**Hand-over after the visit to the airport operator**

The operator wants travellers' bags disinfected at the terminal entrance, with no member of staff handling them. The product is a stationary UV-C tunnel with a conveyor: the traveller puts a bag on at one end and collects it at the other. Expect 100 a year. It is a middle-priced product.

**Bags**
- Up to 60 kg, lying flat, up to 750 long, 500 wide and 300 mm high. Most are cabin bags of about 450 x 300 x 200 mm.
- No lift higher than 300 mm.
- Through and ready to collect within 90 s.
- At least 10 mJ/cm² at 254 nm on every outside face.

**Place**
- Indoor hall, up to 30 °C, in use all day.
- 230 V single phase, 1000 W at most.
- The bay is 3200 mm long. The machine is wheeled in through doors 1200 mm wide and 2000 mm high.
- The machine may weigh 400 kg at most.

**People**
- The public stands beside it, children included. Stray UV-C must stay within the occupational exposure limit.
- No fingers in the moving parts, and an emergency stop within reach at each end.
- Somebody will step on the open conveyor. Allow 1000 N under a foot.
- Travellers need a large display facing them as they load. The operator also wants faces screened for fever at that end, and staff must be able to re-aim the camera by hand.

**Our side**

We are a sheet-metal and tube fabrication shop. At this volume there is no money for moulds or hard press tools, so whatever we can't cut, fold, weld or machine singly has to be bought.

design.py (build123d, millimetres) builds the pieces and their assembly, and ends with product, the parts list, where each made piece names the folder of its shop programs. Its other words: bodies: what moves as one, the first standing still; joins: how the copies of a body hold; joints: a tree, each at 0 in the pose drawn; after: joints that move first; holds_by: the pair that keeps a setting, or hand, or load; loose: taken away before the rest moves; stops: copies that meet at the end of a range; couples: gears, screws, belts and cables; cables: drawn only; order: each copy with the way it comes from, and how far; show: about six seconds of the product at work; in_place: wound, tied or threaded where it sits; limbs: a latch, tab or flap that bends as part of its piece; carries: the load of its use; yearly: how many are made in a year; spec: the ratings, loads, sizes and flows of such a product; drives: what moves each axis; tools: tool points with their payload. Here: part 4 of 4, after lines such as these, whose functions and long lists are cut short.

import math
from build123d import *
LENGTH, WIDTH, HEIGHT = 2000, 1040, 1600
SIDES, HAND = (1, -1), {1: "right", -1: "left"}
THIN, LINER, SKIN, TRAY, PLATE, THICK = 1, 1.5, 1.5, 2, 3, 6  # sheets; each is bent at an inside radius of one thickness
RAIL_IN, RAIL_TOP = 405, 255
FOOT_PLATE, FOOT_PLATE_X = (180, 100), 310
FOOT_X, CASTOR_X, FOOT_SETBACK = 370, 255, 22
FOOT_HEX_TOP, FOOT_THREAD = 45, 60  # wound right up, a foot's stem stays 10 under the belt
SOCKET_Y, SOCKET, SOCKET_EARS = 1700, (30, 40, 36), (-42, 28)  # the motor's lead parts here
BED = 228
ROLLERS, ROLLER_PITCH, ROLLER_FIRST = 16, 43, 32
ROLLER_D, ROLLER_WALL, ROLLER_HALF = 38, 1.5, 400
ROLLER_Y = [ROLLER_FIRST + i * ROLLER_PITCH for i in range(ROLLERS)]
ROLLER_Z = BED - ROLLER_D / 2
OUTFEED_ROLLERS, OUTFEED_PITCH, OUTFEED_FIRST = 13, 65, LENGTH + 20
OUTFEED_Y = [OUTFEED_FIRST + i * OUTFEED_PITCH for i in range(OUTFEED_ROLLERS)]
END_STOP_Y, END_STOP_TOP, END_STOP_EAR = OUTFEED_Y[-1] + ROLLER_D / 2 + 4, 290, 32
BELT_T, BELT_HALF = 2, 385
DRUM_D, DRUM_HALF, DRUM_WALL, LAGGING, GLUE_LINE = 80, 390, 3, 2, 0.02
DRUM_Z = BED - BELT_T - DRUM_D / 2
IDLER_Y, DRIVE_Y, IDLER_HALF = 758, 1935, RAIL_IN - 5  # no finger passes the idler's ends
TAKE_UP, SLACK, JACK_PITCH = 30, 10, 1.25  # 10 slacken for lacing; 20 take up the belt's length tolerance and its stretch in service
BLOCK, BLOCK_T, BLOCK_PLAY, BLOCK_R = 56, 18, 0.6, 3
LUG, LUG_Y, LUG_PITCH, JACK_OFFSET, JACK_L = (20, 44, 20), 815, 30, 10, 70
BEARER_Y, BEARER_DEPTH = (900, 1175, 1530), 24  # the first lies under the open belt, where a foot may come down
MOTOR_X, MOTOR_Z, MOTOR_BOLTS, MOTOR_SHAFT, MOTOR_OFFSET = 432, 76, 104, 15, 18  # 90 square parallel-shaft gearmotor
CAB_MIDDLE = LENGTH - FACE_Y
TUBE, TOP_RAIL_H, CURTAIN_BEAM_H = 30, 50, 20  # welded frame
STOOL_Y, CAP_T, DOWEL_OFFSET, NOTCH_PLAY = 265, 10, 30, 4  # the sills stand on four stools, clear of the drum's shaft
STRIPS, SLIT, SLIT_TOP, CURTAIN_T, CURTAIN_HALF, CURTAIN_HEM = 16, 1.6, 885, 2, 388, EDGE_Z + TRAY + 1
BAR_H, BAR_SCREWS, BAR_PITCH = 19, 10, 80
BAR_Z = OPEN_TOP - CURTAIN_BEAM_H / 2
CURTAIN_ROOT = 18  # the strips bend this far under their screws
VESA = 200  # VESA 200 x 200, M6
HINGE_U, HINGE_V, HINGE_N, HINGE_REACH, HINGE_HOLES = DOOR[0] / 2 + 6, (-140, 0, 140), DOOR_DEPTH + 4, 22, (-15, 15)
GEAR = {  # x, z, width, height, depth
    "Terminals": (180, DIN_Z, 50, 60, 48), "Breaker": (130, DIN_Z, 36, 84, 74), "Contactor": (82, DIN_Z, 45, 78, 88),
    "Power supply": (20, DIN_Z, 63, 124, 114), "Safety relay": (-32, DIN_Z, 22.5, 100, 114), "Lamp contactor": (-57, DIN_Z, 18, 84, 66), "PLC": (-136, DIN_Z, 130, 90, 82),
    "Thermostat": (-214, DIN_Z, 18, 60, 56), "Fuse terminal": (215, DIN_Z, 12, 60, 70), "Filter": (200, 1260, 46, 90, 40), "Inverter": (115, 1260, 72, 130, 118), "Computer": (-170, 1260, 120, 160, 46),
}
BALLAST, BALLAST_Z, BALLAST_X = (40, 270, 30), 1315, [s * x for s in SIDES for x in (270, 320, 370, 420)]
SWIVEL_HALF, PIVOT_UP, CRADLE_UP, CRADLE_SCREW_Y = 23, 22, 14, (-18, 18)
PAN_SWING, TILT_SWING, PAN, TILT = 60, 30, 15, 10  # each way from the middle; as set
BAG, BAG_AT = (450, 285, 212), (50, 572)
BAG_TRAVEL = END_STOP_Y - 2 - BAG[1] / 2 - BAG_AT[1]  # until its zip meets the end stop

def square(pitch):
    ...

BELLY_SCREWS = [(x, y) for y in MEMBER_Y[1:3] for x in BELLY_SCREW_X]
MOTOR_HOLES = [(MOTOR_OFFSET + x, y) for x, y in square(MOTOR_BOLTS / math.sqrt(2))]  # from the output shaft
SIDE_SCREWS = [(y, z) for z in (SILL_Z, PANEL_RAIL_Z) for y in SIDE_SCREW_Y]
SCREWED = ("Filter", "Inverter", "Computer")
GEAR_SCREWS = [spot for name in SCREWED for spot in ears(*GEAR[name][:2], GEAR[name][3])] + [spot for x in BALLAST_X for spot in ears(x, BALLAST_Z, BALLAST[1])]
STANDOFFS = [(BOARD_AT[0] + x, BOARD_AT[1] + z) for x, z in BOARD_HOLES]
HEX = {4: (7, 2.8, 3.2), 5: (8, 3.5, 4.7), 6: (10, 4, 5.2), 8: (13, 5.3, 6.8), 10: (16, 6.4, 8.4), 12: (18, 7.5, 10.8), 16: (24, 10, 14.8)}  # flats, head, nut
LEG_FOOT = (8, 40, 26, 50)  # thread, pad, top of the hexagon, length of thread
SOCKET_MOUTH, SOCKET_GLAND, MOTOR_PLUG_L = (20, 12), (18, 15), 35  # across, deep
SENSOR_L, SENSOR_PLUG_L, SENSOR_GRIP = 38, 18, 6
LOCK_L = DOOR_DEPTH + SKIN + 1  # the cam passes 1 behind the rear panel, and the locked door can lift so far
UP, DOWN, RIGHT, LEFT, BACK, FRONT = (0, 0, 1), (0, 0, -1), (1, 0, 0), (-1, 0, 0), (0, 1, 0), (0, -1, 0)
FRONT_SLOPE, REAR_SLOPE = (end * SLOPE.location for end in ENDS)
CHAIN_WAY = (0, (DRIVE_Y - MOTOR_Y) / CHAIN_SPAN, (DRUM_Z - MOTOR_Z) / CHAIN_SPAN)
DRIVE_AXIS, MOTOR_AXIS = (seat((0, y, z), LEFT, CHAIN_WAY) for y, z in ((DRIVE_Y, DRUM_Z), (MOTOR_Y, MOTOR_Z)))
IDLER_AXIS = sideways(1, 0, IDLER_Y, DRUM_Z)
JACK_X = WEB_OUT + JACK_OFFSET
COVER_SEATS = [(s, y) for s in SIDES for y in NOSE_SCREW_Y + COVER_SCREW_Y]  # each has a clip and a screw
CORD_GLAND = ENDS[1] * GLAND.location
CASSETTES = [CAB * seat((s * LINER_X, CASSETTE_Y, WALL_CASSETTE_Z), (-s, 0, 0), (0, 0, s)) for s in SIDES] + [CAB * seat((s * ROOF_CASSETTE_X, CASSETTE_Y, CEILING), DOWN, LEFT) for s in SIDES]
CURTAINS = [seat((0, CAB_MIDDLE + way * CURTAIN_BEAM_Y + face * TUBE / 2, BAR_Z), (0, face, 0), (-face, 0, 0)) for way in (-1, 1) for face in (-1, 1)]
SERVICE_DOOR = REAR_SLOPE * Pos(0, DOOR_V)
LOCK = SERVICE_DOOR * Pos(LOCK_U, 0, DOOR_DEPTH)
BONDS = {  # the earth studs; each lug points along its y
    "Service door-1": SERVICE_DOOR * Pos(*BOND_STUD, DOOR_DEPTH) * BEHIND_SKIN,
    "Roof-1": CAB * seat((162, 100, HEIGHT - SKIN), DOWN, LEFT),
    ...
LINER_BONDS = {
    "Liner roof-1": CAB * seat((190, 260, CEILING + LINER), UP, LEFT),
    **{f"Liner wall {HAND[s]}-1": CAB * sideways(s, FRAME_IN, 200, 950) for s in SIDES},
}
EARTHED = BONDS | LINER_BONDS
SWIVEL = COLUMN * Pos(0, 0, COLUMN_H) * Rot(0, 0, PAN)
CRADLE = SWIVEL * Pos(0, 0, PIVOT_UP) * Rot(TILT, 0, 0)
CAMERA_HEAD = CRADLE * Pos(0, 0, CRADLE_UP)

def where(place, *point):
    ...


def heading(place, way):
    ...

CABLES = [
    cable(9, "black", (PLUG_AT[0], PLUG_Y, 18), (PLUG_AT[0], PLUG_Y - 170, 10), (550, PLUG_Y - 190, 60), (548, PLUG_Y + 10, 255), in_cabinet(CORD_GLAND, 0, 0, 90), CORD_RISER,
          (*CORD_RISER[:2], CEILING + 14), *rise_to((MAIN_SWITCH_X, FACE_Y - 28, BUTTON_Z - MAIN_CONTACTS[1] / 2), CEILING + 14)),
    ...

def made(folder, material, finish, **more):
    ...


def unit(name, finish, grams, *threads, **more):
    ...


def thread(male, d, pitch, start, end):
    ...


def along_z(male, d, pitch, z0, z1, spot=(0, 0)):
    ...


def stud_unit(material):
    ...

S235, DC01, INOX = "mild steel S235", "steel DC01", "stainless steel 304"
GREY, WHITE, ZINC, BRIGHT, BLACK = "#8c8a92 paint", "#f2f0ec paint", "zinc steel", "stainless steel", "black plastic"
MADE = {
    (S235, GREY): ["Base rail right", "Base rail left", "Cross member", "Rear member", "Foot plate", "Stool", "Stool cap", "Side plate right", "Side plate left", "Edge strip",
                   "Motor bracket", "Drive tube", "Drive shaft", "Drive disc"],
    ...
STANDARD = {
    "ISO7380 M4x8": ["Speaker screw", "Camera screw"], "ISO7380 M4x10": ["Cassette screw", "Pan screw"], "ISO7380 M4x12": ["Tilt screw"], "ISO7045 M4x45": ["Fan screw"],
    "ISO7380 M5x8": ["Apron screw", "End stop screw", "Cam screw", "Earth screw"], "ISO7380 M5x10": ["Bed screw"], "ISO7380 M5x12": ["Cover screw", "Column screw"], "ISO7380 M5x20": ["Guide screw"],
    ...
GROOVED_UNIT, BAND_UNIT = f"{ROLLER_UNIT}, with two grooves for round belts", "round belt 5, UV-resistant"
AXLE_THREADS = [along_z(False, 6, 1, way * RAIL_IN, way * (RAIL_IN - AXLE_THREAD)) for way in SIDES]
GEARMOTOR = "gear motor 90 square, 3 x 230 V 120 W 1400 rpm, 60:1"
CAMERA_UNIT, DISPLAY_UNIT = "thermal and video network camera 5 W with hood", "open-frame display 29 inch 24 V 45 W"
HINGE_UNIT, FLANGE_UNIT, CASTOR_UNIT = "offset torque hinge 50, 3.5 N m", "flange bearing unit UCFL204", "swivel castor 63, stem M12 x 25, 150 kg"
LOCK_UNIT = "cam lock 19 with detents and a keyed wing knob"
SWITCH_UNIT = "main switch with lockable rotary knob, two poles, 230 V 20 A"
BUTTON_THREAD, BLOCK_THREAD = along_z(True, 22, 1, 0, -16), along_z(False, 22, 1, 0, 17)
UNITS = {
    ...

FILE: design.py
    "Outfeed roller": unit(GROOVED_UNIT, BRIGHT, 1140), "Outfeed axle": unit(GROOVED_UNIT, ZINC, 715, *AXLE_THREADS),
    "Drive band": unit(f"{BAND_UNIT}, 305 long, butt-welded in place", BLACK, 8, material="TPU"), "Roller band": unit(f"{BAND_UNIT}, endless, 210", BLACK, 5, material="TPU"),
    "Earth stud": stud_unit(S235), "Liner earth stud": stud_unit(INOX),
    "Cover nut": unit("rivet nut M5, thin head, grip 0.5 to 3", ZINC, 1.6, along_z(False, 5, 0.8, -3, -11)),
    "Cable clip": unit("P-clip, cable clamp 8", BLACK, 1.5, material="PA6"),
    "Toothed washer": unit("toothed lock washer DIN 6798 A5.3", ZINC, 0.3),
    "Clamp spring": unit("disc spring DIN 2093 8 x 4.2 x 0.4", "blackened steel", 0.1),
    "Wire clip": unit("self-adhesive cable clamp 3", BLACK, 0.5, material="PA6"),
    "Idler circlip": unit("retaining ring DIN 471 20 x 1.2, a circlip for shafts", "blackened steel", 1.3, material="spring steel", flexible=True),
    "Key": unit("parallel key ISO 773 6 x 6 x 20", "steel", 5),
    "Levelling foot": unit("levelling foot M16 x 60, pad 60", ZINC, 310, along_z(True, 16, 2, FOOT_HEX_TOP, FOOT_HEX_TOP + FOOT_THREAD)),
    "Leg foot": unit("levelling foot M8 x 50, pad 40", ZINC, 70, along_z(True, 8, 1.25, LEG_FOOT[2], sum(LEG_FOOT[2:]))),
    "Castor fork": unit(CASTOR_UNIT, ZINC, 300, along_z(True, 12, 1.75, 0, 25)),
    "Castor wheel": unit(CASTOR_UNIT, "dark grey plastic", 120),
    "Belt": unit("conveyor belt 770 x 2, UV-resistant, on fabric, with a spiral lace and its pin", "#4f62e0 plastic", 4800, material="TPU"),
    "Flange housing": unit(FLANGE_UNIT, "#2d5a8c paint", 330),
    "Flange insert": unit(FLANGE_UNIT, "steel", 90, thread(False, 5, 0.8, (14.8, 0, 29), (10, 0, 29))),
    "Drum sprocket": unit("sprocket 08B-1, 16 teeth, bore 20 with keyway", "blackened steel", 420, thread(False, 6, 1, (25, 0, 16), (12.8, 0, 16))),
    "Motor sprocket": unit("sprocket 08B-1, 16 teeth, bore 15 with keyway", "blackened steel", 450, thread(False, 6, 1, (25, 0, 16), (9.8, 0, 16))),
    "Chain": unit("roller chain 08B-1, 46 links", "steel", 410),
    "Gearmotor case": unit(GEARMOTOR, "#b9bcc0 paint", 4700, *[along_z(False, 6, 1, 0, -14, spot) for spot in MOTOR_HOLES]),
    "Gearmotor shaft": unit(GEARMOTOR, "steel", 95),
    "Motor socket": unit("screened power socket, 3 poles and earth, 400 V 10 A, in a surface housing", "grey paint", 90,
                         thread(False, SOCKET_MOUTH[0], 1, *[(0, SOCKET[1] / 2 - y, SOCKET[2] / 2) for y in (0, SOCKET_MOUTH[1])])),
    "Motor plug": unit("screened power plug, 3 poles and earth, 400 V 10 A", "chrome", 60, along_z(True, SOCKET_MOUTH[0], 1, 0, -SOCKET_MOUTH[1])),
    "Cable gland": unit("cable gland M20 x 1.5", BLACK, 12, along_z(True, 20, 1.5, 0, -9)),
    "Gland nut": unit("lock nut M20 x 1.5", BLACK, 3, along_z(False, 20, 1.5, 0, 5)),
    "Mains plug": unit("mains plug 230 V 10 A with earth", BLACK, 50),
    "Lamp": unit("UV-C twin-tube lamp 2G11 36 W 254 nm, ozone-free", "#8fe8ff glass", 104, material="glass"),
    "Lamp holder": unit("lamp holder 2G11", "white ceramic", 45),
    "Lamp clip": unit("lamp spring clip for 2G11", BRIGHT, 5, material="stainless spring steel 301", flexible=True),
    "Lamp grommet": unit("grommet 10 x 1.5, silicone", "black rubber", 0.4, material="silicone"),
    "Roof grommet": unit("grommet 10 x 1.5", "black rubber", 0.4, material="rubber EPDM"),
    "Ballast": unit("electronic ballast 230 V for 2 x 36 W", "#e6e6e6 paint", 300),
    "Beam sensor": unit("through-beam sensor M8 with a flat head, emitter or receiver, 24 V 0.4 W", BRIGHT, 18, along_z(True, 8, 1, 0, -SENSOR_L)),
    "Sensor plug": unit("keyed cable plug M8, 3 poles", BLACK, 6, along_z(False, 8, 1, SENSOR_GRIP - SENSOR_L, -SENSOR_L - 1)),
    "Display": unit(DISPLAY_UNIT, BLACK, 6200, *[along_z(False, 6, 1, -SKIN - TUBE, 14 - SKIN - TUBE, spot) for spot in square(VESA)]),
    "Screen": unit(DISPLAY_UNIT, "#e4f6ff plastic", 1600),
    "Speaker": unit("speaker 90 x 50, 8 ohm 5 W", BLACK, 90),
    "Fan": unit("fan 120 x 38, 24 V 7 W", BLACK, 280),
    "Stop button": unit("emergency stop button 22 mm", "red plastic", 30, BUTTON_THREAD),
    "Reset button": unit("push button 22 mm", "blue plastic", 15, BUTTON_THREAD),
    "Main switch knob": unit(SWITCH_UNIT, "red plastic", 35, BUTTON_THREAD),
    "Contact block": unit("switch contact block, two poles, 24 V 6 A", "dark grey plastic", 35, BLOCK_THREAD),
    "Slim contact block": unit("flat switch contact block, two poles, 24 V 2 A", "dark grey plastic", 20, BLOCK_THREAD),
    "Main switch": unit(SWITCH_UNIT, "dark grey plastic", 90, BLOCK_THREAD),
    "Door switch": unit("inductive safety switch M12, range 4 mm, 24 V 0.5 W", "yellow plastic", 30, along_z(True, 12, 1, 0, -36)),
    "Hinge fixed leaf": unit(HINGE_UNIT, BLACK, 70), "Hinge moving leaf": unit(HINGE_UNIT, BLACK, 45),
    "Lock housing": unit(LOCK_UNIT, "chrome", 20, along_z(True, 19, 1, 0, 0.1 - LOCK_L)),
    "Lock spindle": unit(LOCK_UNIT, "chrome", 60, along_z(False, 5, 0.8, 0.2 - LOCK_L - PLATE, 10 - LOCK_L - PLATE)),
    "Lock nut": unit("lock nut M19 x 1", ZINC, 4, along_z(False, 19, 1, 0, 4)),
    "Earth lug": unit("ring terminal M5 for the earth wire", "brass", 2),
    "DIN rail": unit("mounting rail 35 x 7.5 x 450", ZINC, 150),
    "Terminals": unit("terminal blocks 230 V 24 A with earth", "grey plastic", 110),
    "Breaker": unit("circuit breaker 230 V 10 A with 30 mA residual-current trip", "white plastic", 210),
    "Contactor": unit("contactor 230 V 12 A with mirror contact, coil 24 V 3 W", "dark grey plastic", 480),
    "Lamp contactor": unit("modular contactor 230 V 25 A with mirror contact, coil 24 V 2 W", "grey plastic", 130),
    "Power supply": unit("power supply 230 V to 24 V 240 W", "aluminium", 1000),
    "Safety relay": unit("safety relay, two channels, three outputs, 24 V 2 W", "yellow plastic", 190),
    "PLC": unit("PLC, 14 inputs, 10 outputs, RS-485, 24 V 8 W", "dark grey plastic", 450),
    "Thermostat": unit("enclosure thermostat, opens at 45 C, 24 V 1 A", "grey plastic", 40),
    "Fuse terminal": unit("fuse terminal with a fuse 5 x 20, 24 V 2.5 A slow", "grey plastic", 25),
    "Filter": unit("mains filter 230 V 10 A", "aluminium", 290),
    "Inverter": unit("frequency inverter 230 V 200 W with safe torque off", "dark grey plastic", 900),
    "Computer": unit("fanless computer 24 V 40 W", "blackened steel", 1300),
    "Camera body": unit(CAMERA_UNIT, "#2f3d3c paint", 780, *[along_z(False, 4, 0.7, 0, 9, (0, y)) for y in CRADLE_SCREW_Y]),
    "Camera hood": unit(CAMERA_UNIT, "#46464a paint", 110), "Camera lens": unit(CAMERA_UNIT, BLACK, 15),
    "Suitcase": unit("cabin suitcase", "#b8946a plastic", 2400, prop=True), "Suitcase trim": unit("cabin suitcase", BLACK, 600, prop=True),
}
PIECES = {name: made(name.lower().replace(" ", "_").replace("-", "_"), *kind) for kind, names in MADE.items() for name in names}
PIECES["Foot plate"]["threads"] = [along_z(False, d, pitch, -THICK / 2, THICK / 2, (x - FOOT_PLATE_X, FOOT_SETBACK)) for d, pitch, x in ((16, 2, FOOT_X), (12, 1.75, CASTOR_X))]
PIECES["Stool cap"]["threads"] = [along_z(False, 8, 1.25, 0, CAP_T)]
PIECES["Take-up lug"]["threads"] = [thread(False, 8, JACK_PITCH, (-LUG[0] / 2, 0, JACK_OFFSET), (LUG[0] / 2, 0, JACK_OFFSET))]
PIECES |= {name: {"bought": size} for size, names in STANDARD.items() for name in names} | UNITS


# ================================================================ joins and order of assembly
def each(name, count=1, first=1):
    return [f"{name}-{i}" for i in range(first, first + count)]


def one(*names):
    return [f"{name}-1" for name in names]


def put(copies, way=None, travel=None):
    return {"put": copies if isinstance(copies, list) else [copies], **({"from": list(way), "travel": travel} if way else {})}


def led(copies, *path):
    return {"put": copies if isinstance(copies, list) else [copies], "path": [list(move) for move in path]}


def group(name, *steps):
    return {"group": name, "steps": list(steps)}


def joined(how, firsts, seconds):
    """Joins two lists copy by copy; the shorter list's copies each take an equal share."""
    count = max(len(firsts), len(seconds))
    return [[firsts[i * len(firsts) // count], seconds[i * len(seconds) // count], how] for i in range(count)]


def out(s):
    return (s, 0, 0)


NUMBER = {1: 1, -1: 2}
FRONT_OUT, REAR_OUT = heading(FRONT_SLOPE, UP), heading(REAR_SLOPE, UP)
FRONT_IN, REAR_IN = heading(FRONT_SLOPE, DOWN), heading(REAR_SLOPE, DOWN)
MEMBERS = each("Cross member", 4) + one("Rear member")
RAIL_UNITS = [f"{name}-1" for name in GEAR if name not in SCREWED]
COVERS = {f"{kind} cover {HAND[s]}": (count, first + 5 * (s < 0)) for kind, count, first in (("Nose", 2, 1), ("Rail", 3, 3)) for s in SIDES}  # their clips and screws
SLOT_CLIP = f"Cover clip-{len(COVER_SEATS) + 1}"
PLATE_NUTS = {1: each("Side plate nut", 5), -1: each("Side plate nut", 7, 6)}
STUDS = dict(zip(EARTHED, each("Earth stud", len(BONDS)) + each("Liner earth stud", len(LINER_BONDS))))
HUNG = ("Curtain-1", "Inner curtain-1", "Inner curtain-2", "Curtain-2")
LEAVES, HINGE_SCREWS = len(HINGE_V), len(HINGE_V) * len(HINGE_HOLES)

JOINS = [  # frames and the drive drum are MIG welded, skins and strips stitch welded; bearers, clips and earth studs are spot or tack welded
    *joined("weld", MEMBERS, one("Base rail right")), *joined("weld", MEMBERS, one("Base rail left")),
    *joined("weld", each("Foot plate", 6), [*MEMBERS[:2], MEMBERS[-1]]), ["Transfer guard-1", MEMBERS[1], "weld"],
    *joined("weld", each("Stool", 6), [*one("Base rail right", "Base rail left") * 2, *one("Outfeed side right", "Outfeed side left")]),
    *joined("weld", each("Stool cap", 6), each("Stool", 6)), *joined("press", each("Dowel", 2), ["Stool cap-1", "Stool cap-4"]),
    *[join for name, seats in COVERS.items() for join in joined("weld", each("Cover clip", *seats), one(name))], [SLOT_CLIP, "Exit guard-1", "weld"],
    *joined("crimp", each("Cover nut", len(COVER_SEATS)), one("Base rail right", "Base rail left")),
    *[join for s in SIDES for join in joined("press", [*PLATE_NUTS[s], f"Outfeed nut-{NUMBER[s]}"], one(f"Side plate {HAND[s]}"))],
    *joined("press", each("Apron nut", 4), one("Front apron")), *joined("press", each("End stop nut", 4), one("End stop")),
    *joined("weld", each("Edge strip", 2), one("Side plate right", "Side plate left")), *joined("weld", each("Bed bearer", len(BEARER_Y)), one("Slider bed")),
    *joined("weld", each("Drive disc", 2), one("Drive shaft")), *joined("weld", each("Drive disc", 2), one("Drive tube")),
    ["Lagging-1", "Drive tube-1", "glue"], *joined("glue", each("Wire clip", 2), one("Service door", "Rear panel")),
    *joined("press", each("Idler hub", 2), one("Idler tube")), *joined("press", each("Idler bearing outer", 2), each("Idler hub", 2)), *joined("snap", each("Idler circlip", 2), one("Idler axle")),
    *[join for posts in (each("Post", 2), each("Post", 2, 3)) for rail in ("Sill rail", "Panel rail", "Waist rail") for join in joined("weld", posts, each(rail, 2))],
    *[join for rafters in (each("Rafter", 2), each("Rafter", 2, 3)) for rail in ("Waist rail", "Top rail") for join in joined("weld", rafters, each(rail, 2))],
    *joined("weld", each("Post", 4), each("Liner beam", 2)),
    *joined("weld", each("Waist rail", 2), ["Plate beam-1"]), *joined("weld", each("Top rail", 2), ["Plate beam-2"]),
    *[join for beam in each("Display beam", 2) for join in joined("weld", each("Rafter", 2), [beam])],
    *joined("weld", each("Jamb", 4), each("Post", 4)), *joined("weld", each("Jamb", 4), each("Curtain beam", 2)),
    *joined("weld", each("Post", 4), one("Entry surround", "Exit surround")), *joined("weld", each("Curtain beam", 2), one("Entry surround", "Exit surround")),
    *joined("weld", each("Rafter", 4), one("Display panel", "Rear panel")),
    *[join for rail in ("Panel rail", "Waist rail", "Top rail") for join in joined("weld", each("Side cheek", 2), each(rail, 2))],
    ["Speaker frame-1", "Display panel-1", "weld"], *[[stud, host, "weld"] for host, stud in STUDS.items()],
    *joined("press", each("Liner nut", 16), one("Liner wall right", "Liner wall left", "Liner roof", "Liner roof")),
    *joined("snap", each("Lamp grommet", 16), one("Liner wall right", "Liner wall left", "Liner roof", "Liner roof")), ["Roof grommet-1", "Roof-1", "snap"],
    *joined("press", each("Panel nut", HINGE_SCREWS), one("Rear panel")), *joined("press", each("Door nut", HINGE_SCREWS), one("Service door")),
    *joined("press", each("Standoff", len(STANDOFFS)), one("Electrical plate")), ["Earth nut-1", "Electrical plate-1", "press"], *joined("press", each("Bed nut", 8), one("Slider bed")),
    *joined("press", each("Lamp", 16), each("Lamp holder", 16)),  # the holder's spring contacts grip the pins
    *joined("clamp", each("Lamp", 16), each("Lamp clip", 16)),
    *joined("snap", RAIL_UNITS, one("DIN rail")),
]


def stud_step(host):
    return put(STUDS[host], heading(EARTHED[host], UP), 15)


def lug_steps(host, *way_in):
    off = [15 * v for v in heading(EARTHED[host], UP)]
    return [led(f"{name}-{list(EARTHED).index(host) + 1}", off, *way_in) for name in ("Earth lug", "Toothed washer", "Bond nut")]


def cover_steps(kind, s):
    name = f"{kind} cover {HAND[s]}"
    return [group(name, put(f"{name}-1"), put(each("Cover clip", *COVERS[name]), out(-s), 40)), put(f"@{name}", out(s), 130), put(each("Cover screw", *COVERS[name]), out(s), 20)]


def outfeed_side_steps(s):
    k, name = NUMBER[s], f"Outfeed side {HAND[s]}"
    return group(name, put(f"{name}-1"), put(f"Stool-{4 + k}", DOWN, 20), put(f"Stool cap-{4 + k}", DOWN, 20),
                 group(f"leg foot {k}", put(f"Leg foot-{k}"), put(f"Leg nut-{k}", UP, 50)), put(f"@leg foot {k}", DOWN, 40))


def side_plate_steps(s):
    k, name = NUMBER[s], f"Side plate {HAND[s]}"
    return group(name, put(f"{name}-1"), put(f"Edge strip-{k}", out(-s), 20), put(PLATE_NUTS[s], UP, 15), led(f"Outfeed nut-{k}", (0, -5, 0), (s * 40, 0, 0)),
                 put(f"Belt guide-{k}", out(-s), 40), put(each("Guide screw", 3, 3 * k - 2), out(s), 30),
                 put(f"Take-up lug-{k}", out(s), 50), put(each("Lug screw", 2, 2 * k - 1), out(-s), 40), put(each("Flange bolt", 2, 2 * k - 1), out(-s), 40),
                 put(f"Beam sensor-{k}", out(-s), 50), put(f"Sensor nut-{k}", out(s), 50), put(f"Sensor plug-{k}", out(s), 20))


def bearing_steps(s):
    k = NUMBER[s]
    return [put([f"Flange housing-{k}", f"Flange insert-{k}"], out(s), 130), put(each("Flange nut", 2, 2 * k - 1), out(s), 30), put(f"Insert screw-{k}", (0, s, 0), 10),
            put(f"Take-up block-{k}", out(s), 130), put(f"End plate-{k}", out(s), 30), put(f"End screw-{k}", out(s), 30),
            group(f"jack {k}", put(f"Jack screw-{k}"), put(f"Jack nut-{k}", FRONT, 80)), led(f"@jack {k}", (0, 60, 0), (s * 130, 0, 0))]


def cassette_steps(c):
    """Fits the cassette c to its liner."""
    way, first = heading(CASSETTES[c], UP), 4 * c + 1
    behind, pull = [-v for v in way], [60 * v for v in way]
    return [put(each("Liner nut", 4, first), behind, 20), put(each("Lamp grommet", 4, first), way, 20), put(f"Reflector-{c + 1}", way, 70),
            put(each("Lamp holder", 4, first) + each("Lamp clip", 4, first), way, 50), put(each("Holder screw", 8, 2 * first - 1) + each("Clip screw", 4, first), way, 40),
            led(each("Lamp", 4, first), (0, 8, 0), pull), put(f"Lamp guard-{c + 1}", way, 70), put(each("Cassette screw", 4, first), way, 20)]


def wall_steps(s):
    k, name = NUMBER[s], f"Liner wall {HAND[s]}"
    return [group(name, put(f"{name}-1"), stud_step(f"{name}-1"), *lug_steps(f"{name}-1"), *cassette_steps(k - 1),
                  put(each("Beam sensor", 2, 2 * k + 1), out(-s), 50), put(each("Sensor nut", 2, 2 * k + 1), out(s), 50), put(each("Sensor plug", 2, 2 * k + 1), out(s), 50)),
            led(f"@{name}", (-s * 18, 0, 0), (0, 0, -900)), led(each("Liner wall screw", 6, 6 * k - 5), (-s * 150, 0, 0), (0, 0, -850))]


def curtain_steps(k):
    way = heading(CURTAINS[k - 1], UP)
    return [put(HUNG[k - 1], way, 50), put(f"Clamp bar-{k}", way, 50), put(each("Curtain screw", BAR_SCREWS, BAR_SCREWS * (k - 1) + 1), way, 20)]


def side_steps(s):
    """Bolts that side's sill down, and closes it."""
    k, name, count = NUMBER[s], f"Side panel {HAND[s]}", len(SIDE_SCREWS)
    button = [put("Stop button-2", LEFT, 30), put("Slim contact block-1", RIGHT, 30)] if s < 0 else []
    return [*[led([f"{piece}-{k}", f"{piece}-{k + 2}"], (0, 0, 50), (s * 60, 0, 0)) for piece in ("Sill washer", "Sill bolt")],
            group(name, put(f"{name}-1"), stud_step(f"{name}-1"), *lug_steps(f"{name}-1"), *button),
            put(f"@{name}", out(s), 60), put(each("Side screw", count, count * (k - 1) + 1), out(s), 20)]


CAMERA_UP, CAMERA_RIGHT = heading(CAMERA_HEAD, UP), heading(SWIVEL, RIGHT)
BASE_STEPS = [
    put("Base rail left-1"), put(MEMBERS, RIGHT, 50), put("Base rail right-1", RIGHT, 50), put(each("Foot plate", 6), DOWN, 30), put("Transfer guard-1", UP, 20),
    put(each("Stool", 4), UP, 20), put(each("Stool cap", 4), UP, 20), stud_step("Base rail right-1"), put(each("Dowel", 2), UP, 20),
    put(each("Cover nut", 5), RIGHT, 20), put(each("Cover nut", 5, 6), LEFT, 20),
    *[put([f"Castor fork-{k}", f"Castor wheel-{k}"], DOWN, 40) for k in range(1, 5)], put(each("Castor nut", 4), UP, 40),
    *[step for k in range(1, 5) for step in (group(f"foot {k}", put(f"Levelling foot-{k}"), put(f"Foot nut-{k}", UP, 60)), put(f"@foot {k}", DOWN, 50))],
    side_plate_steps(-1), put("@Side plate left", UP, 130), put(each("Side plate bolt", 5, 6), DOWN, 60),
    group("bed", put("Slider bed-1"), put(each("Bed nut", 4), LEFT, 15), put(each("Bed nut", 4, 5), RIGHT, 15), put(each("Bed bearer", len(BEARER_Y)), DOWN, 50)), led("@bed", (35, 0, 0), (0, 0, 100)), put(each("Bed screw", 4, 5), LEFT, 30),
    group("idler", put("Idler tube-1"), *[put(f"Idler hub-{NUMBER[s]}", out(s), 40) for s in SIDES], put("Idler axle-1", RIGHT, 900),
          *[put([f"Idler bearing outer-{NUMBER[s]}", f"Idler bearing inner-{NUMBER[s]}"], out(s), 70) for s in SIDES], *[put(f"Idler circlip-{NUMBER[s]}", out(s), 40) for s in SIDES]),
    put("@idler", RIGHT, 950),
    side_plate_steps(1), led("@Side plate right", (32, 0, 0), (0, 0, 150)), put(each("Side plate bolt", 5), DOWN, 60), put(each("Bed screw", 4), RIGHT, 30),
    group("drum", put("Drive tube-1"), *[put(f"Drive disc-{NUMBER[s]}", out(s), 30) for s in SIDES], put("Drive shaft-1", LEFT, 900), put("Lagging-1", RIGHT, 850)),
    put("@drum", BACK, 130), *bearing_steps(-1), *bearing_steps(1),
    {"put": ["Belt-1"], "in_place": "threaded"},  # round the slackened drums, then its lace is pinned; it runs stretched 0.15 %, with the take-up 2 past taut
    put("Key-1", CHAIN_WAY, 20), put("Drum sprocket-1", LEFT, 90), put("Sprocket screw-1", CHAIN_WAY, 25),
    group("gearmotor", put(one("Gearmotor case", "Gearmotor shaft")), put("Motor bracket-1", LEFT, 70), put(each("Motor screw", 4), LEFT, 40), put("Motor sprocket-1", LEFT, 40), put("Sprocket screw-2", CHAIN_WAY, 25)),
    put("@gearmotor", DOWN, 140), put(each("Bracket washer", 2), DOWN, 20), put(each("Bracket bolt", 2), DOWN, 20),
    {"put": ["Chain-1"], "in_place": "opened"}, put("Chain guard-1", LEFT, 90), put(each("Chain guard screw", 2), DOWN, 20),
    put("Chain baffle-1", LEFT, 120), put(each("Baffle screw", 2), UP, 130),
    put(each("Cable clip", 2), DOWN, 20), put(each("Cable clip screw", 2), DOWN, 20), put("Belly guard-1", DOWN, 100), put(each("Belly screw", len(BELLY_SCREWS)), DOWN, 20),
    group("apron", put("Front apron-1"), put(each("Apron nut", 2), LEFT, 15), put(each("Apron nut", 2, 3), RIGHT, 15)),
    put("@apron", FRONT, 50), put(each("Apron screw", 2), RIGHT, 30), put(each("Apron screw", 2, 3), LEFT, 30),
    *[put([f"Roller tube-{i}", f"Roller axle-{i}"], UP, 80) for i in range(1, ROLLERS + 1)],
    put(each("Roller screw", ROLLERS), RIGHT, 30), put(each("Roller screw", ROLLERS, ROLLERS + 1), LEFT, 30),
    group("exit guard", put("Exit guard-1"), put(SLOT_CLIP, FRONT, 20)), put("@exit guard", BACK, 50), put(each("Exit guard screw", 4), BACK, 20),
    put("Motor socket-1", UP, 130), put(each("Socket screw", 2), UP, 130), *lug_steps("Base rail right-1"),
]
OUTFEED_STEPS = [
    outfeed_side_steps(1), put("@Outfeed side right"), *[put([f"Outfeed roller-{i}", f"Outfeed axle-{i}"], LEFT, 40) for i in range(1, OUTFEED_ROLLERS + 1)],
    put(each("Outfeed screw", OUTFEED_ROLLERS), RIGHT, 30), {"put": each("Roller band", OUTFEED_ROLLERS - 1), "in_place": "threaded"},
    outfeed_side_steps(-1), put("@Outfeed side left", LEFT, 40), put(each("Outfeed screw", OUTFEED_ROLLERS, OUTFEED_ROLLERS + 1), LEFT, 30),
    group("end stop", put("End stop-1"), put(each("End stop nut", 2), LEFT, 15), put(each("End stop nut", 2, 3), RIGHT, 15)),
    put("@end stop", BACK, 50), put(each("End stop screw", 2), RIGHT, 20), put(each("End stop screw", 2, 3), LEFT, 20),
]
CABINET_STEPS = [
    put("Waist rail-1"), put(["Post-1", "Post-3"], DOWN, 30), put(one("Sill rail", "Panel rail"), RIGHT, 50), put(["Rafter-1", "Rafter-3"], RIGHT, 50), put("Top rail-1", UP, 50),
    put(each("Liner beam", 2) + each("Plate beam", 2), LEFT, 50), put("Waist rail-2", LEFT, 50), put(["Post-2", "Post-4"], LEFT, 50), put(["Sill rail-2", "Panel rail-2"], LEFT, 50),
    put(["Rafter-2", "Rafter-4"], LEFT, 50), put("Top rail-2", UP, 50), put(each("Display beam", 2), FRONT_IN, 40),
    stud_step("Liner beam-2"),
    put(each("Jamb", 2), FRONT, 50), put(each("Jamb", 2, 3), BACK, 50), put("Curtain beam-1", FRONT, 60), put("Curtain beam-2", BACK, 60),
    put("Entry surround-1", FRONT, 100), put("Exit surround-1", BACK, 100),
    group("display panel", put("Display panel-1"), put("Speaker frame-1", FRONT_IN, 20)), put("@display panel", (0, -0.7, 0.7), 100),
    group("rear panel", put("Rear panel-1"), put(each("Panel nut", HINGE_SCREWS), REAR_IN, 20)), put("@rear panel", (0, 0.7, 0.7), 100),
    put("Side cheek-1", RIGHT, 20), put("Side cheek-2", LEFT, 20),
    put("Cable gland-1", heading(CORD_GLAND, UP), 30), led("Gland nut-1", [10 * v for v in heading(CORD_GLAND, DOWN)], (0, 0, -60)),
    *lug_steps("Liner beam-2", (0, -200, 0), (0, 0, -1000)), put(one("Display", "Screen"), FRONT_OUT, 60), put(each("Display screw", 4), FRONT_IN, 50),
    put("Speaker-1", FRONT_IN, 30), put(each("Speaker screw", 2), FRONT_IN, 20), put(each("Fan", 2), REAR_IN, 40), put(each("Fan screw", 8), REAR_OUT, 50), put(each("Fan nut", 8), REAR_IN, 20),
    put("Door switch-1", REAR_OUT, 60), put("Door switch nut-1", REAR_IN, 50), put("Wire clip-2", REAR_IN, 20),
    put(one("Stop button", "Reset button", "Main switch knob"), BACK, 40), led(each("Contact block", 2) + one("Main switch"), (0, -200, 0), (0, 0, -1000)),
    group("liner roof", put("Liner roof-1"), stud_step("Liner roof-1"), *lug_steps("Liner roof-1"), *cassette_steps(2), *cassette_steps(3)), put("@liner roof", DOWN, 900), put(each("Liner roof screw", 6), DOWN, 900),
    *wall_steps(1), *wall_steps(-1),
    group("electrical plate", put("Electrical plate-1"), put(each("Standoff", len(STANDOFFS)) + one("Earth nut"), FRONT, 20), put("DIN rail-1", BACK, 20), put(each("Rail screw", 3), BACK, 20), put(RAIL_UNITS, BACK, 30),
          put(one(*SCREWED) + each("Ballast", len(BALLAST_X)), BACK, 130), put(each("Gear screw", len(GEAR_SCREWS)), BACK, 20),
          put("Interface board-1", BACK, 130), put(each("Board screw", len(STANDOFFS)), BACK, 20), put(f"Earth lug-{len(EARTHED) + 1}", BACK, 130), put(f"Toothed washer-{len(EARTHED) + 1}", BACK, 20), put("Earth screw-1", BACK, 20)),
    led("@electrical plate", (0, 9, 0), (0, 0, 500)), led(each("Plate screw", 6), (0, 140, 0), (0, 0, 500)),
    group("door", put("Service door-1"), stud_step("Service door-1"), put(each("Door nut", HINGE_SCREWS), REAR_IN, 20), *lug_steps("Service door-1"), put("Wire clip-1", REAR_IN, 20),
          put(one("Lock housing", "Lock spindle"), REAR_OUT, 30), put("Lock nut-1", REAR_IN, 30),
          *[put([f"Hinge fixed leaf-{k}", f"Hinge moving leaf-{k}"], REAR_OUT, 30) for k in range(1, LEAVES + 1)], put(each("Hinge screw short", HINGE_SCREWS), REAR_OUT, 20)),
    put("@door", REAR_OUT, 80), put(each("Hinge screw long", HINGE_SCREWS), REAR_OUT, 30), *[led(copy, [160 * v for v in REAR_IN], (0, 0, 400)) for copy in one("Lock cam", "Cam screw")],
    group("camera", put(one("Camera body", "Camera hood") + each("Camera lens", 2)), put("Camera cradle-1", [-v for v in CAMERA_UP], 30), put(each("Camera screw", 2), [-v for v in CAMERA_UP], 40)),
    group("roof", put("Roof-1"), stud_step("Roof-1"), *lug_steps("Roof-1"), put("Roof grommet-1", UP, 20),
          put("Camera column-1", UP, 20), put("Camera backing-1", DOWN, 20), put(["Column screw-1", "Pan screw-1"], DOWN, 20), put("Camera swivel-1", UP, 20),
          put(["Pan washer-1", "Clamp spring-1"], UP, 40), put(["Column screw-2", "Pan screw-2"], UP, 40), put("@camera", UP, 50),
          *[put(copies, [s * v for v in CAMERA_RIGHT], 20) for s, k in NUMBER.items() for copies in ([f"Tilt washer-{k}", f"Clamp spring-{k + 1}"], [f"Tilt screw-{k}", f"Tilt screw-{k + 2}"])],
          *[led([f"Tilt nut-{k}", f"Tilt nut-{k + 2}"], [-s * 8 * v for v in CAMERA_RIGHT], [100 * v for v in heading(SWIVEL, BACK)]) for s, k in NUMBER.items()]),
    put("@roof", UP, 40), put(each("Roof screw", 6), UP, 20),
    *[step for k in (2, 3, 1, 4) for step in curtain_steps(k)],
]


# ================================================================ bodies and joints
def hinge(name, on, place, way=UP, **more):
    return {"name": name, "type": "hinge", "on": on, "moves": name, "at": list(place.position), "axis": list(heading(place, way)), **more}


def jack_thread(s, name, on, turns, **more):
    return {**hinge(f"{HAND[s]} {name}", on, Pos(s * JACK_X, LUG_Y, DRUM_Z), BACK, range=turns, **more), "type": "screw", "pitch": JACK_PITCH}


CURTAIN_NAMES = ("entry curtain", "inner entry curtain", "inner exit curtain", "exit curtain")
CURTAIN_SWING, CURTAIN_LIFT = 85, 50  # as far as the strips go, and what this bag asks of them
JACK_IN = LUG_Y + LUG[0] / 2 - IDLER_Y - BLOCK / 2
JACK_TIGHT, JACK_TURN, NUT_TURN = (travel / JACK_PITCH * 360 for travel in (SLACK - TAKE_UP, SLACK, JACK_L - JACK_IN - HEX[8][2]))
BELT_RADIUS = DRUM_D / 2 + BELT_T / 2


def swing(curtain, travel):
    """How far the bag has pushed a curtain aside; the strips drop again behind it."""
    y, root = CURTAINS[curtain].position.Y, BAR_Z - CURTAIN_ROOT
    headroom, length = root - BED - BAG[2], root - CURTAIN_HEM
    ahead = BAG_AT[1] + BAG[1] / 2 + travel - y + 10
    if ahead < 0 or ahead - BAG[1] > 0.9 * length:
        return 0
    return round(math.degrees(min(math.atan2(ahead, headroom), math.acos(headroom / length) + 0.02)), 1)


def carry(start, travel):
    move = {"belt drive": math.degrees(travel / BELT_RADIUS), "bag": travel}
    move |= {name: swing(k - k % 2, travel) for k, name in enumerate(CURTAIN_NAMES)}
    under = [(i, y - BAG_AT[1] + BAG[1] / 2) for i, y in enumerate(ROLLER_Y)]
    move |= {f"roller {i + 1}": math.degrees(min(travel, run) / (ROLLER_D / 2)) for i, run in under if run > start}
    return {"move": move, "seconds": (travel - start) / 450, "steady": True}

SHOW_TRAVEL = (0, 130, 260, 428, 600, 780, 970, 1238, 1290, 1370, 1480, 1600, 1750, BAG_TRAVEL)


product = {
    "name": "UV-C luggage disinfection tunnel",
    "yearly": 100,
    "pieces": PIECES,
    "bodies": {
        "frame": ["Base rail right-1"],
        "drive drum": one("Drive tube", "Lagging", "Drive shaft", "Key", "Drum sprocket", "Sprocket screw") + each("Drive disc", 2) + each("Flange insert", 2) + each("Insert screw", 2),
        "belt drive": one("Gearmotor shaft", "Motor sprocket") + ["Sprocket screw-2"],
        "take-up": one("Idler axle") + [copy for name in ("Take-up block", "Idler bearing inner", "Idler circlip", "End plate", "End screw") for copy in each(name, 2)],
        "idler drum": one("Idler tube") + each("Idler hub", 2) + each("Idler bearing outer", 2),
        **{f"{HAND[s]} jack": [f"Jack screw-{NUMBER[s]}"] for s in SIDES},
        **{f"{HAND[s]} lock nut": [f"Jack nut-{NUMBER[s]}"] for s in SIDES},
        **{f"roller {i}": [f"Roller tube-{i}"] for i in range(1, ROLLERS + 1)},
        **{f"outfeed roller {i}": [f"Outfeed roller-{i}"] for i in range(1, OUTFEED_ROLLERS + 1)},
        "service door": one("Service door", "Lock housing", "Lock nut", "Earth stud", "Bond nut", "Earth lug", "Toothed washer", "Wire clip")
        + each("Hinge moving leaf", LEAVES) + each("Hinge screw short", HINGE_SCREWS) + each("Door nut", HINGE_SCREWS),
        "lock": one("Lock spindle", "Lock cam", "Cam screw"),
        "camera swivel": one("Camera swivel") + each("Tilt screw", 4) + each("Tilt nut", 4) + each("Tilt washer", 2) + each("Clamp spring", 2, 2),
        "camera": one("Camera cradle", "Camera body", "Camera hood") + each("Camera lens", 2) + each("Camera screw", 2),
        "bag": one("Suitcase", "Suitcase trim"),
    },
    "joins": JOINS,
    "joints": [
        hinge("belt drive", "frame", MOTOR_AXIS * Pos(0, 0, MOTOR_X)),
        hinge("drive drum", "frame", DRIVE_AXIS),
        {"name": "take-up", "type": "slide", "on": "frame", "moves": "take-up", "at": [0, IDLER_Y, DRUM_Z], "axis": list(BACK), "range": [SLACK - TAKE_UP, SLACK],
         "after": {"right jack": JACK_TURN, "left jack": JACK_TURN}, "holds_by": ["Jack screw-1", "Take-up block-1"]},
        hinge("idler drum", "take-up", IDLER_AXIS, DOWN),
        # The jacks have no stop: past the take-up's travel they screw right out
        *[jack_thread(s, "jack", "frame", [JACK_TIGHT, JACK_TURN], after={f"{HAND[s]} lock nut": NUT_TURN, "take-up": SLACK - TAKE_UP}) for s in SIDES],
        *[jack_thread(s, "lock nut", f"{HAND[s]} jack", [0, NUT_TURN]) for s in SIDES],
        *[hinge(f"roller {i + 1}", "frame", Pos(0, y, ROLLER_Z), LEFT) for i, y in enumerate(ROLLER_Y)],
        *[hinge(f"outfeed roller {i + 1}", "frame", Pos(0, y, ROLLER_Z), LEFT) for i, y in enumerate(OUTFEED_Y)],
        # The door's weight asks 3.4 N m at most of the three hinges' 10.5.
        hinge("service door", "frame", SERVICE_DOOR * Pos(HINGE_U, 0, HINGE_N), BACK, range=[0, 180], after={"lock": 90}, holds_by=one("Hinge fixed leaf", "Hinge moving leaf")),
        hinge("lock", "service door", LOCK, range=[0, 90], holds_by=one("Lock housing", "Lock spindle")),
        {**hinge("camera swivel", "frame", SWIVEL, range=[-PAN_SWING - PAN, PAN_SWING - PAN], holds_by=["Clamp spring-1", "Camera swivel-1"]), "name": "camera pan"},
        {**hinge("camera", "camera swivel", CRADLE, RIGHT, range=[-TILT_SWING - TILT, TILT_SWING - TILT], holds_by=["Clamp spring-2", "Camera cradle-1"]), "name": "camera tilt"},
        # The bag only lies there: a hand pushes it on to the belt, which carries it by friction, and it pushes the curtains aside itself
        {"name": "bag", "type": "slide", "on": "frame", "moves": "bag", "at": [*BAG_AT, BED], "axis": list(BACK), "range": [0, BAG_TRAVEL], "loose": True,
         "after": {name: CURTAIN_LIFT for name in CURTAIN_NAMES}},
    ],
    "stops": [
        *[{"joint": "camera pan", "at": way * PAN_SWING - PAN, "between": ["Camera swivel-1", "Pan screw-2"]} for way in SIDES],
        *[{"joint": "camera tilt", "at": way * TILT_SWING - TILT, "between": ["Camera cradle-1", "Tilt screw-3"]} for way in SIDES],
        {"joint": "service door", "at": 0, "between": one("Service door", "Rear panel")},
        {"joint": "service door", "at": 180, "between": one("Hinge moving leaf", "Hinge fixed leaf")},
        *[{"joint": f"{HAND[s]} lock nut", "at": turn, "between": [f"Jack nut-{k}", f"{piece}-{k}"]} for s, k in NUMBER.items() for turn, piece in ((0, "Take-up lug"), (NUT_TURN, "Jack screw"))],
        *[{"joint": "take-up", "at": end, "between": one("Take-up block", "Side plate right")} for end in (SLACK - TAKE_UP, SLACK)],
    ],
    "couples": [
        {"follows": "drive drum", "drive": "belt drive", "between": one("Drum sprocket", "Motor sprocket"), "belt": "Chain-1"},
        {"follows": "idler drum", "drive": "drive drum", "between": one("Idler tube", "Lagging"), "belt": "Belt-1"},
        {"follows": "outfeed roller 1", "drive": "drive drum", "between": ["Outfeed roller-1", "Drive disc-2"], "belt": "Drive band-1"},
        *[{"follows": f"outfeed roller {i + 1}", "drive": f"outfeed roller {i}", "between": each("Outfeed roller", 2, i)[::-1], "belt": f"Roller band-{i}"} for i in range(1, OUTFEED_ROLLERS)],
    ],
    "limbs": [
        {"name": name, "of": HUNG[k], "box": [[-RAIL_IN, CURTAIN_HEM - BAR_Z - 1, -1], [RAIL_IN, -CURTAIN_ROOT, CURTAIN_T + 1]],
         "at": list(where(CURTAINS[k], 0, -CURTAIN_ROOT, CURTAIN_T / 2)), "axis": list(RIGHT), "range": [0, CURTAIN_SWING],
         **({} if k % 2 else {"after": {CURTAIN_NAMES[k + 1]: CURTAIN_SWING}})}
        for k, name in enumerate(CURTAIN_NAMES)
    ],
    # 120 W at 1400 rpm through 60:1 and a 1:1 chain; the gearhead bears 20 N m. 140 degrees a second are 0.1 m/s of belt.
    # 60 kg sliding on the bed at a friction of 0.3, with the belt's drag and a ramp of half a second, ask 8.5 N m; the outfeed's first band slips at 1.3 more.
    # Between the curtains the PLC slows the bag to 0.03 m/s: a cabin bag's top gets 55 mJ a square centimetre direct, and its leading and trailing faces 11 and 20.
    "drives": [{"joint": "belt drive", "by": one("Gearmotor case", "Gearmotor shaft"), "rated": 20, "peak": 20, "speed": 140, "brake": False}],
    "tools": [{"on": "Belt-1", "at": [0, CAB_MIDDLE, BED], "payload_kg": 60}],
    "carries": [{"on": ["Slider bed-1"], "newtons": 600}, {"on": each("Roller tube", 6, 6), "newtons": 600}, {"on": each("Outfeed roller", 5, 5), "newtons": 600}],
    "cables": CABLES,
    "order": [group("base", *BASE_STEPS), put("@base"), group("cabinet", *CABINET_STEPS), put("@cabinet", UP, 200), led("Motor plug-1", (0, 20, 0), (60, 0, 0)),
              *side_steps(1), *side_steps(-1), *[step for kind in ("Nose", "Rail") for s in SIDES for step in cover_steps(kind, s)],
              group("outfeed", *OUTFEED_STEPS), put("@outfeed", BACK, 50), put(each("Outfeed bolt", 2), BACK, 30),
              {"put": ["Drive band-1"], "in_place": "threaded"},  # led open round shaft and roller, butt-welded slack, then rolled into its grooves
              put("Mains plug-1", UP, 50), put(one("Suitcase", "Suitcase trim"), UP, 50)],
    "show": [{"move": {"camera pan": -30, "camera tilt": 10}, "seconds": 0.8}, {"light": True, "seconds": 0.4}, *map(carry, SHOW_TRAVEL, SHOW_TRAVEL[1:]),
             {"move": dict.fromkeys(("camera pan", "camera tilt", *CURTAIN_NAMES), 0), "seconds": 0.6}],
    "spec": {"size": [END_STOP_Y + END_STOP_EAR, WIDTH, None], "grams": 300000, "volts": 230, "watts": 1000},
}
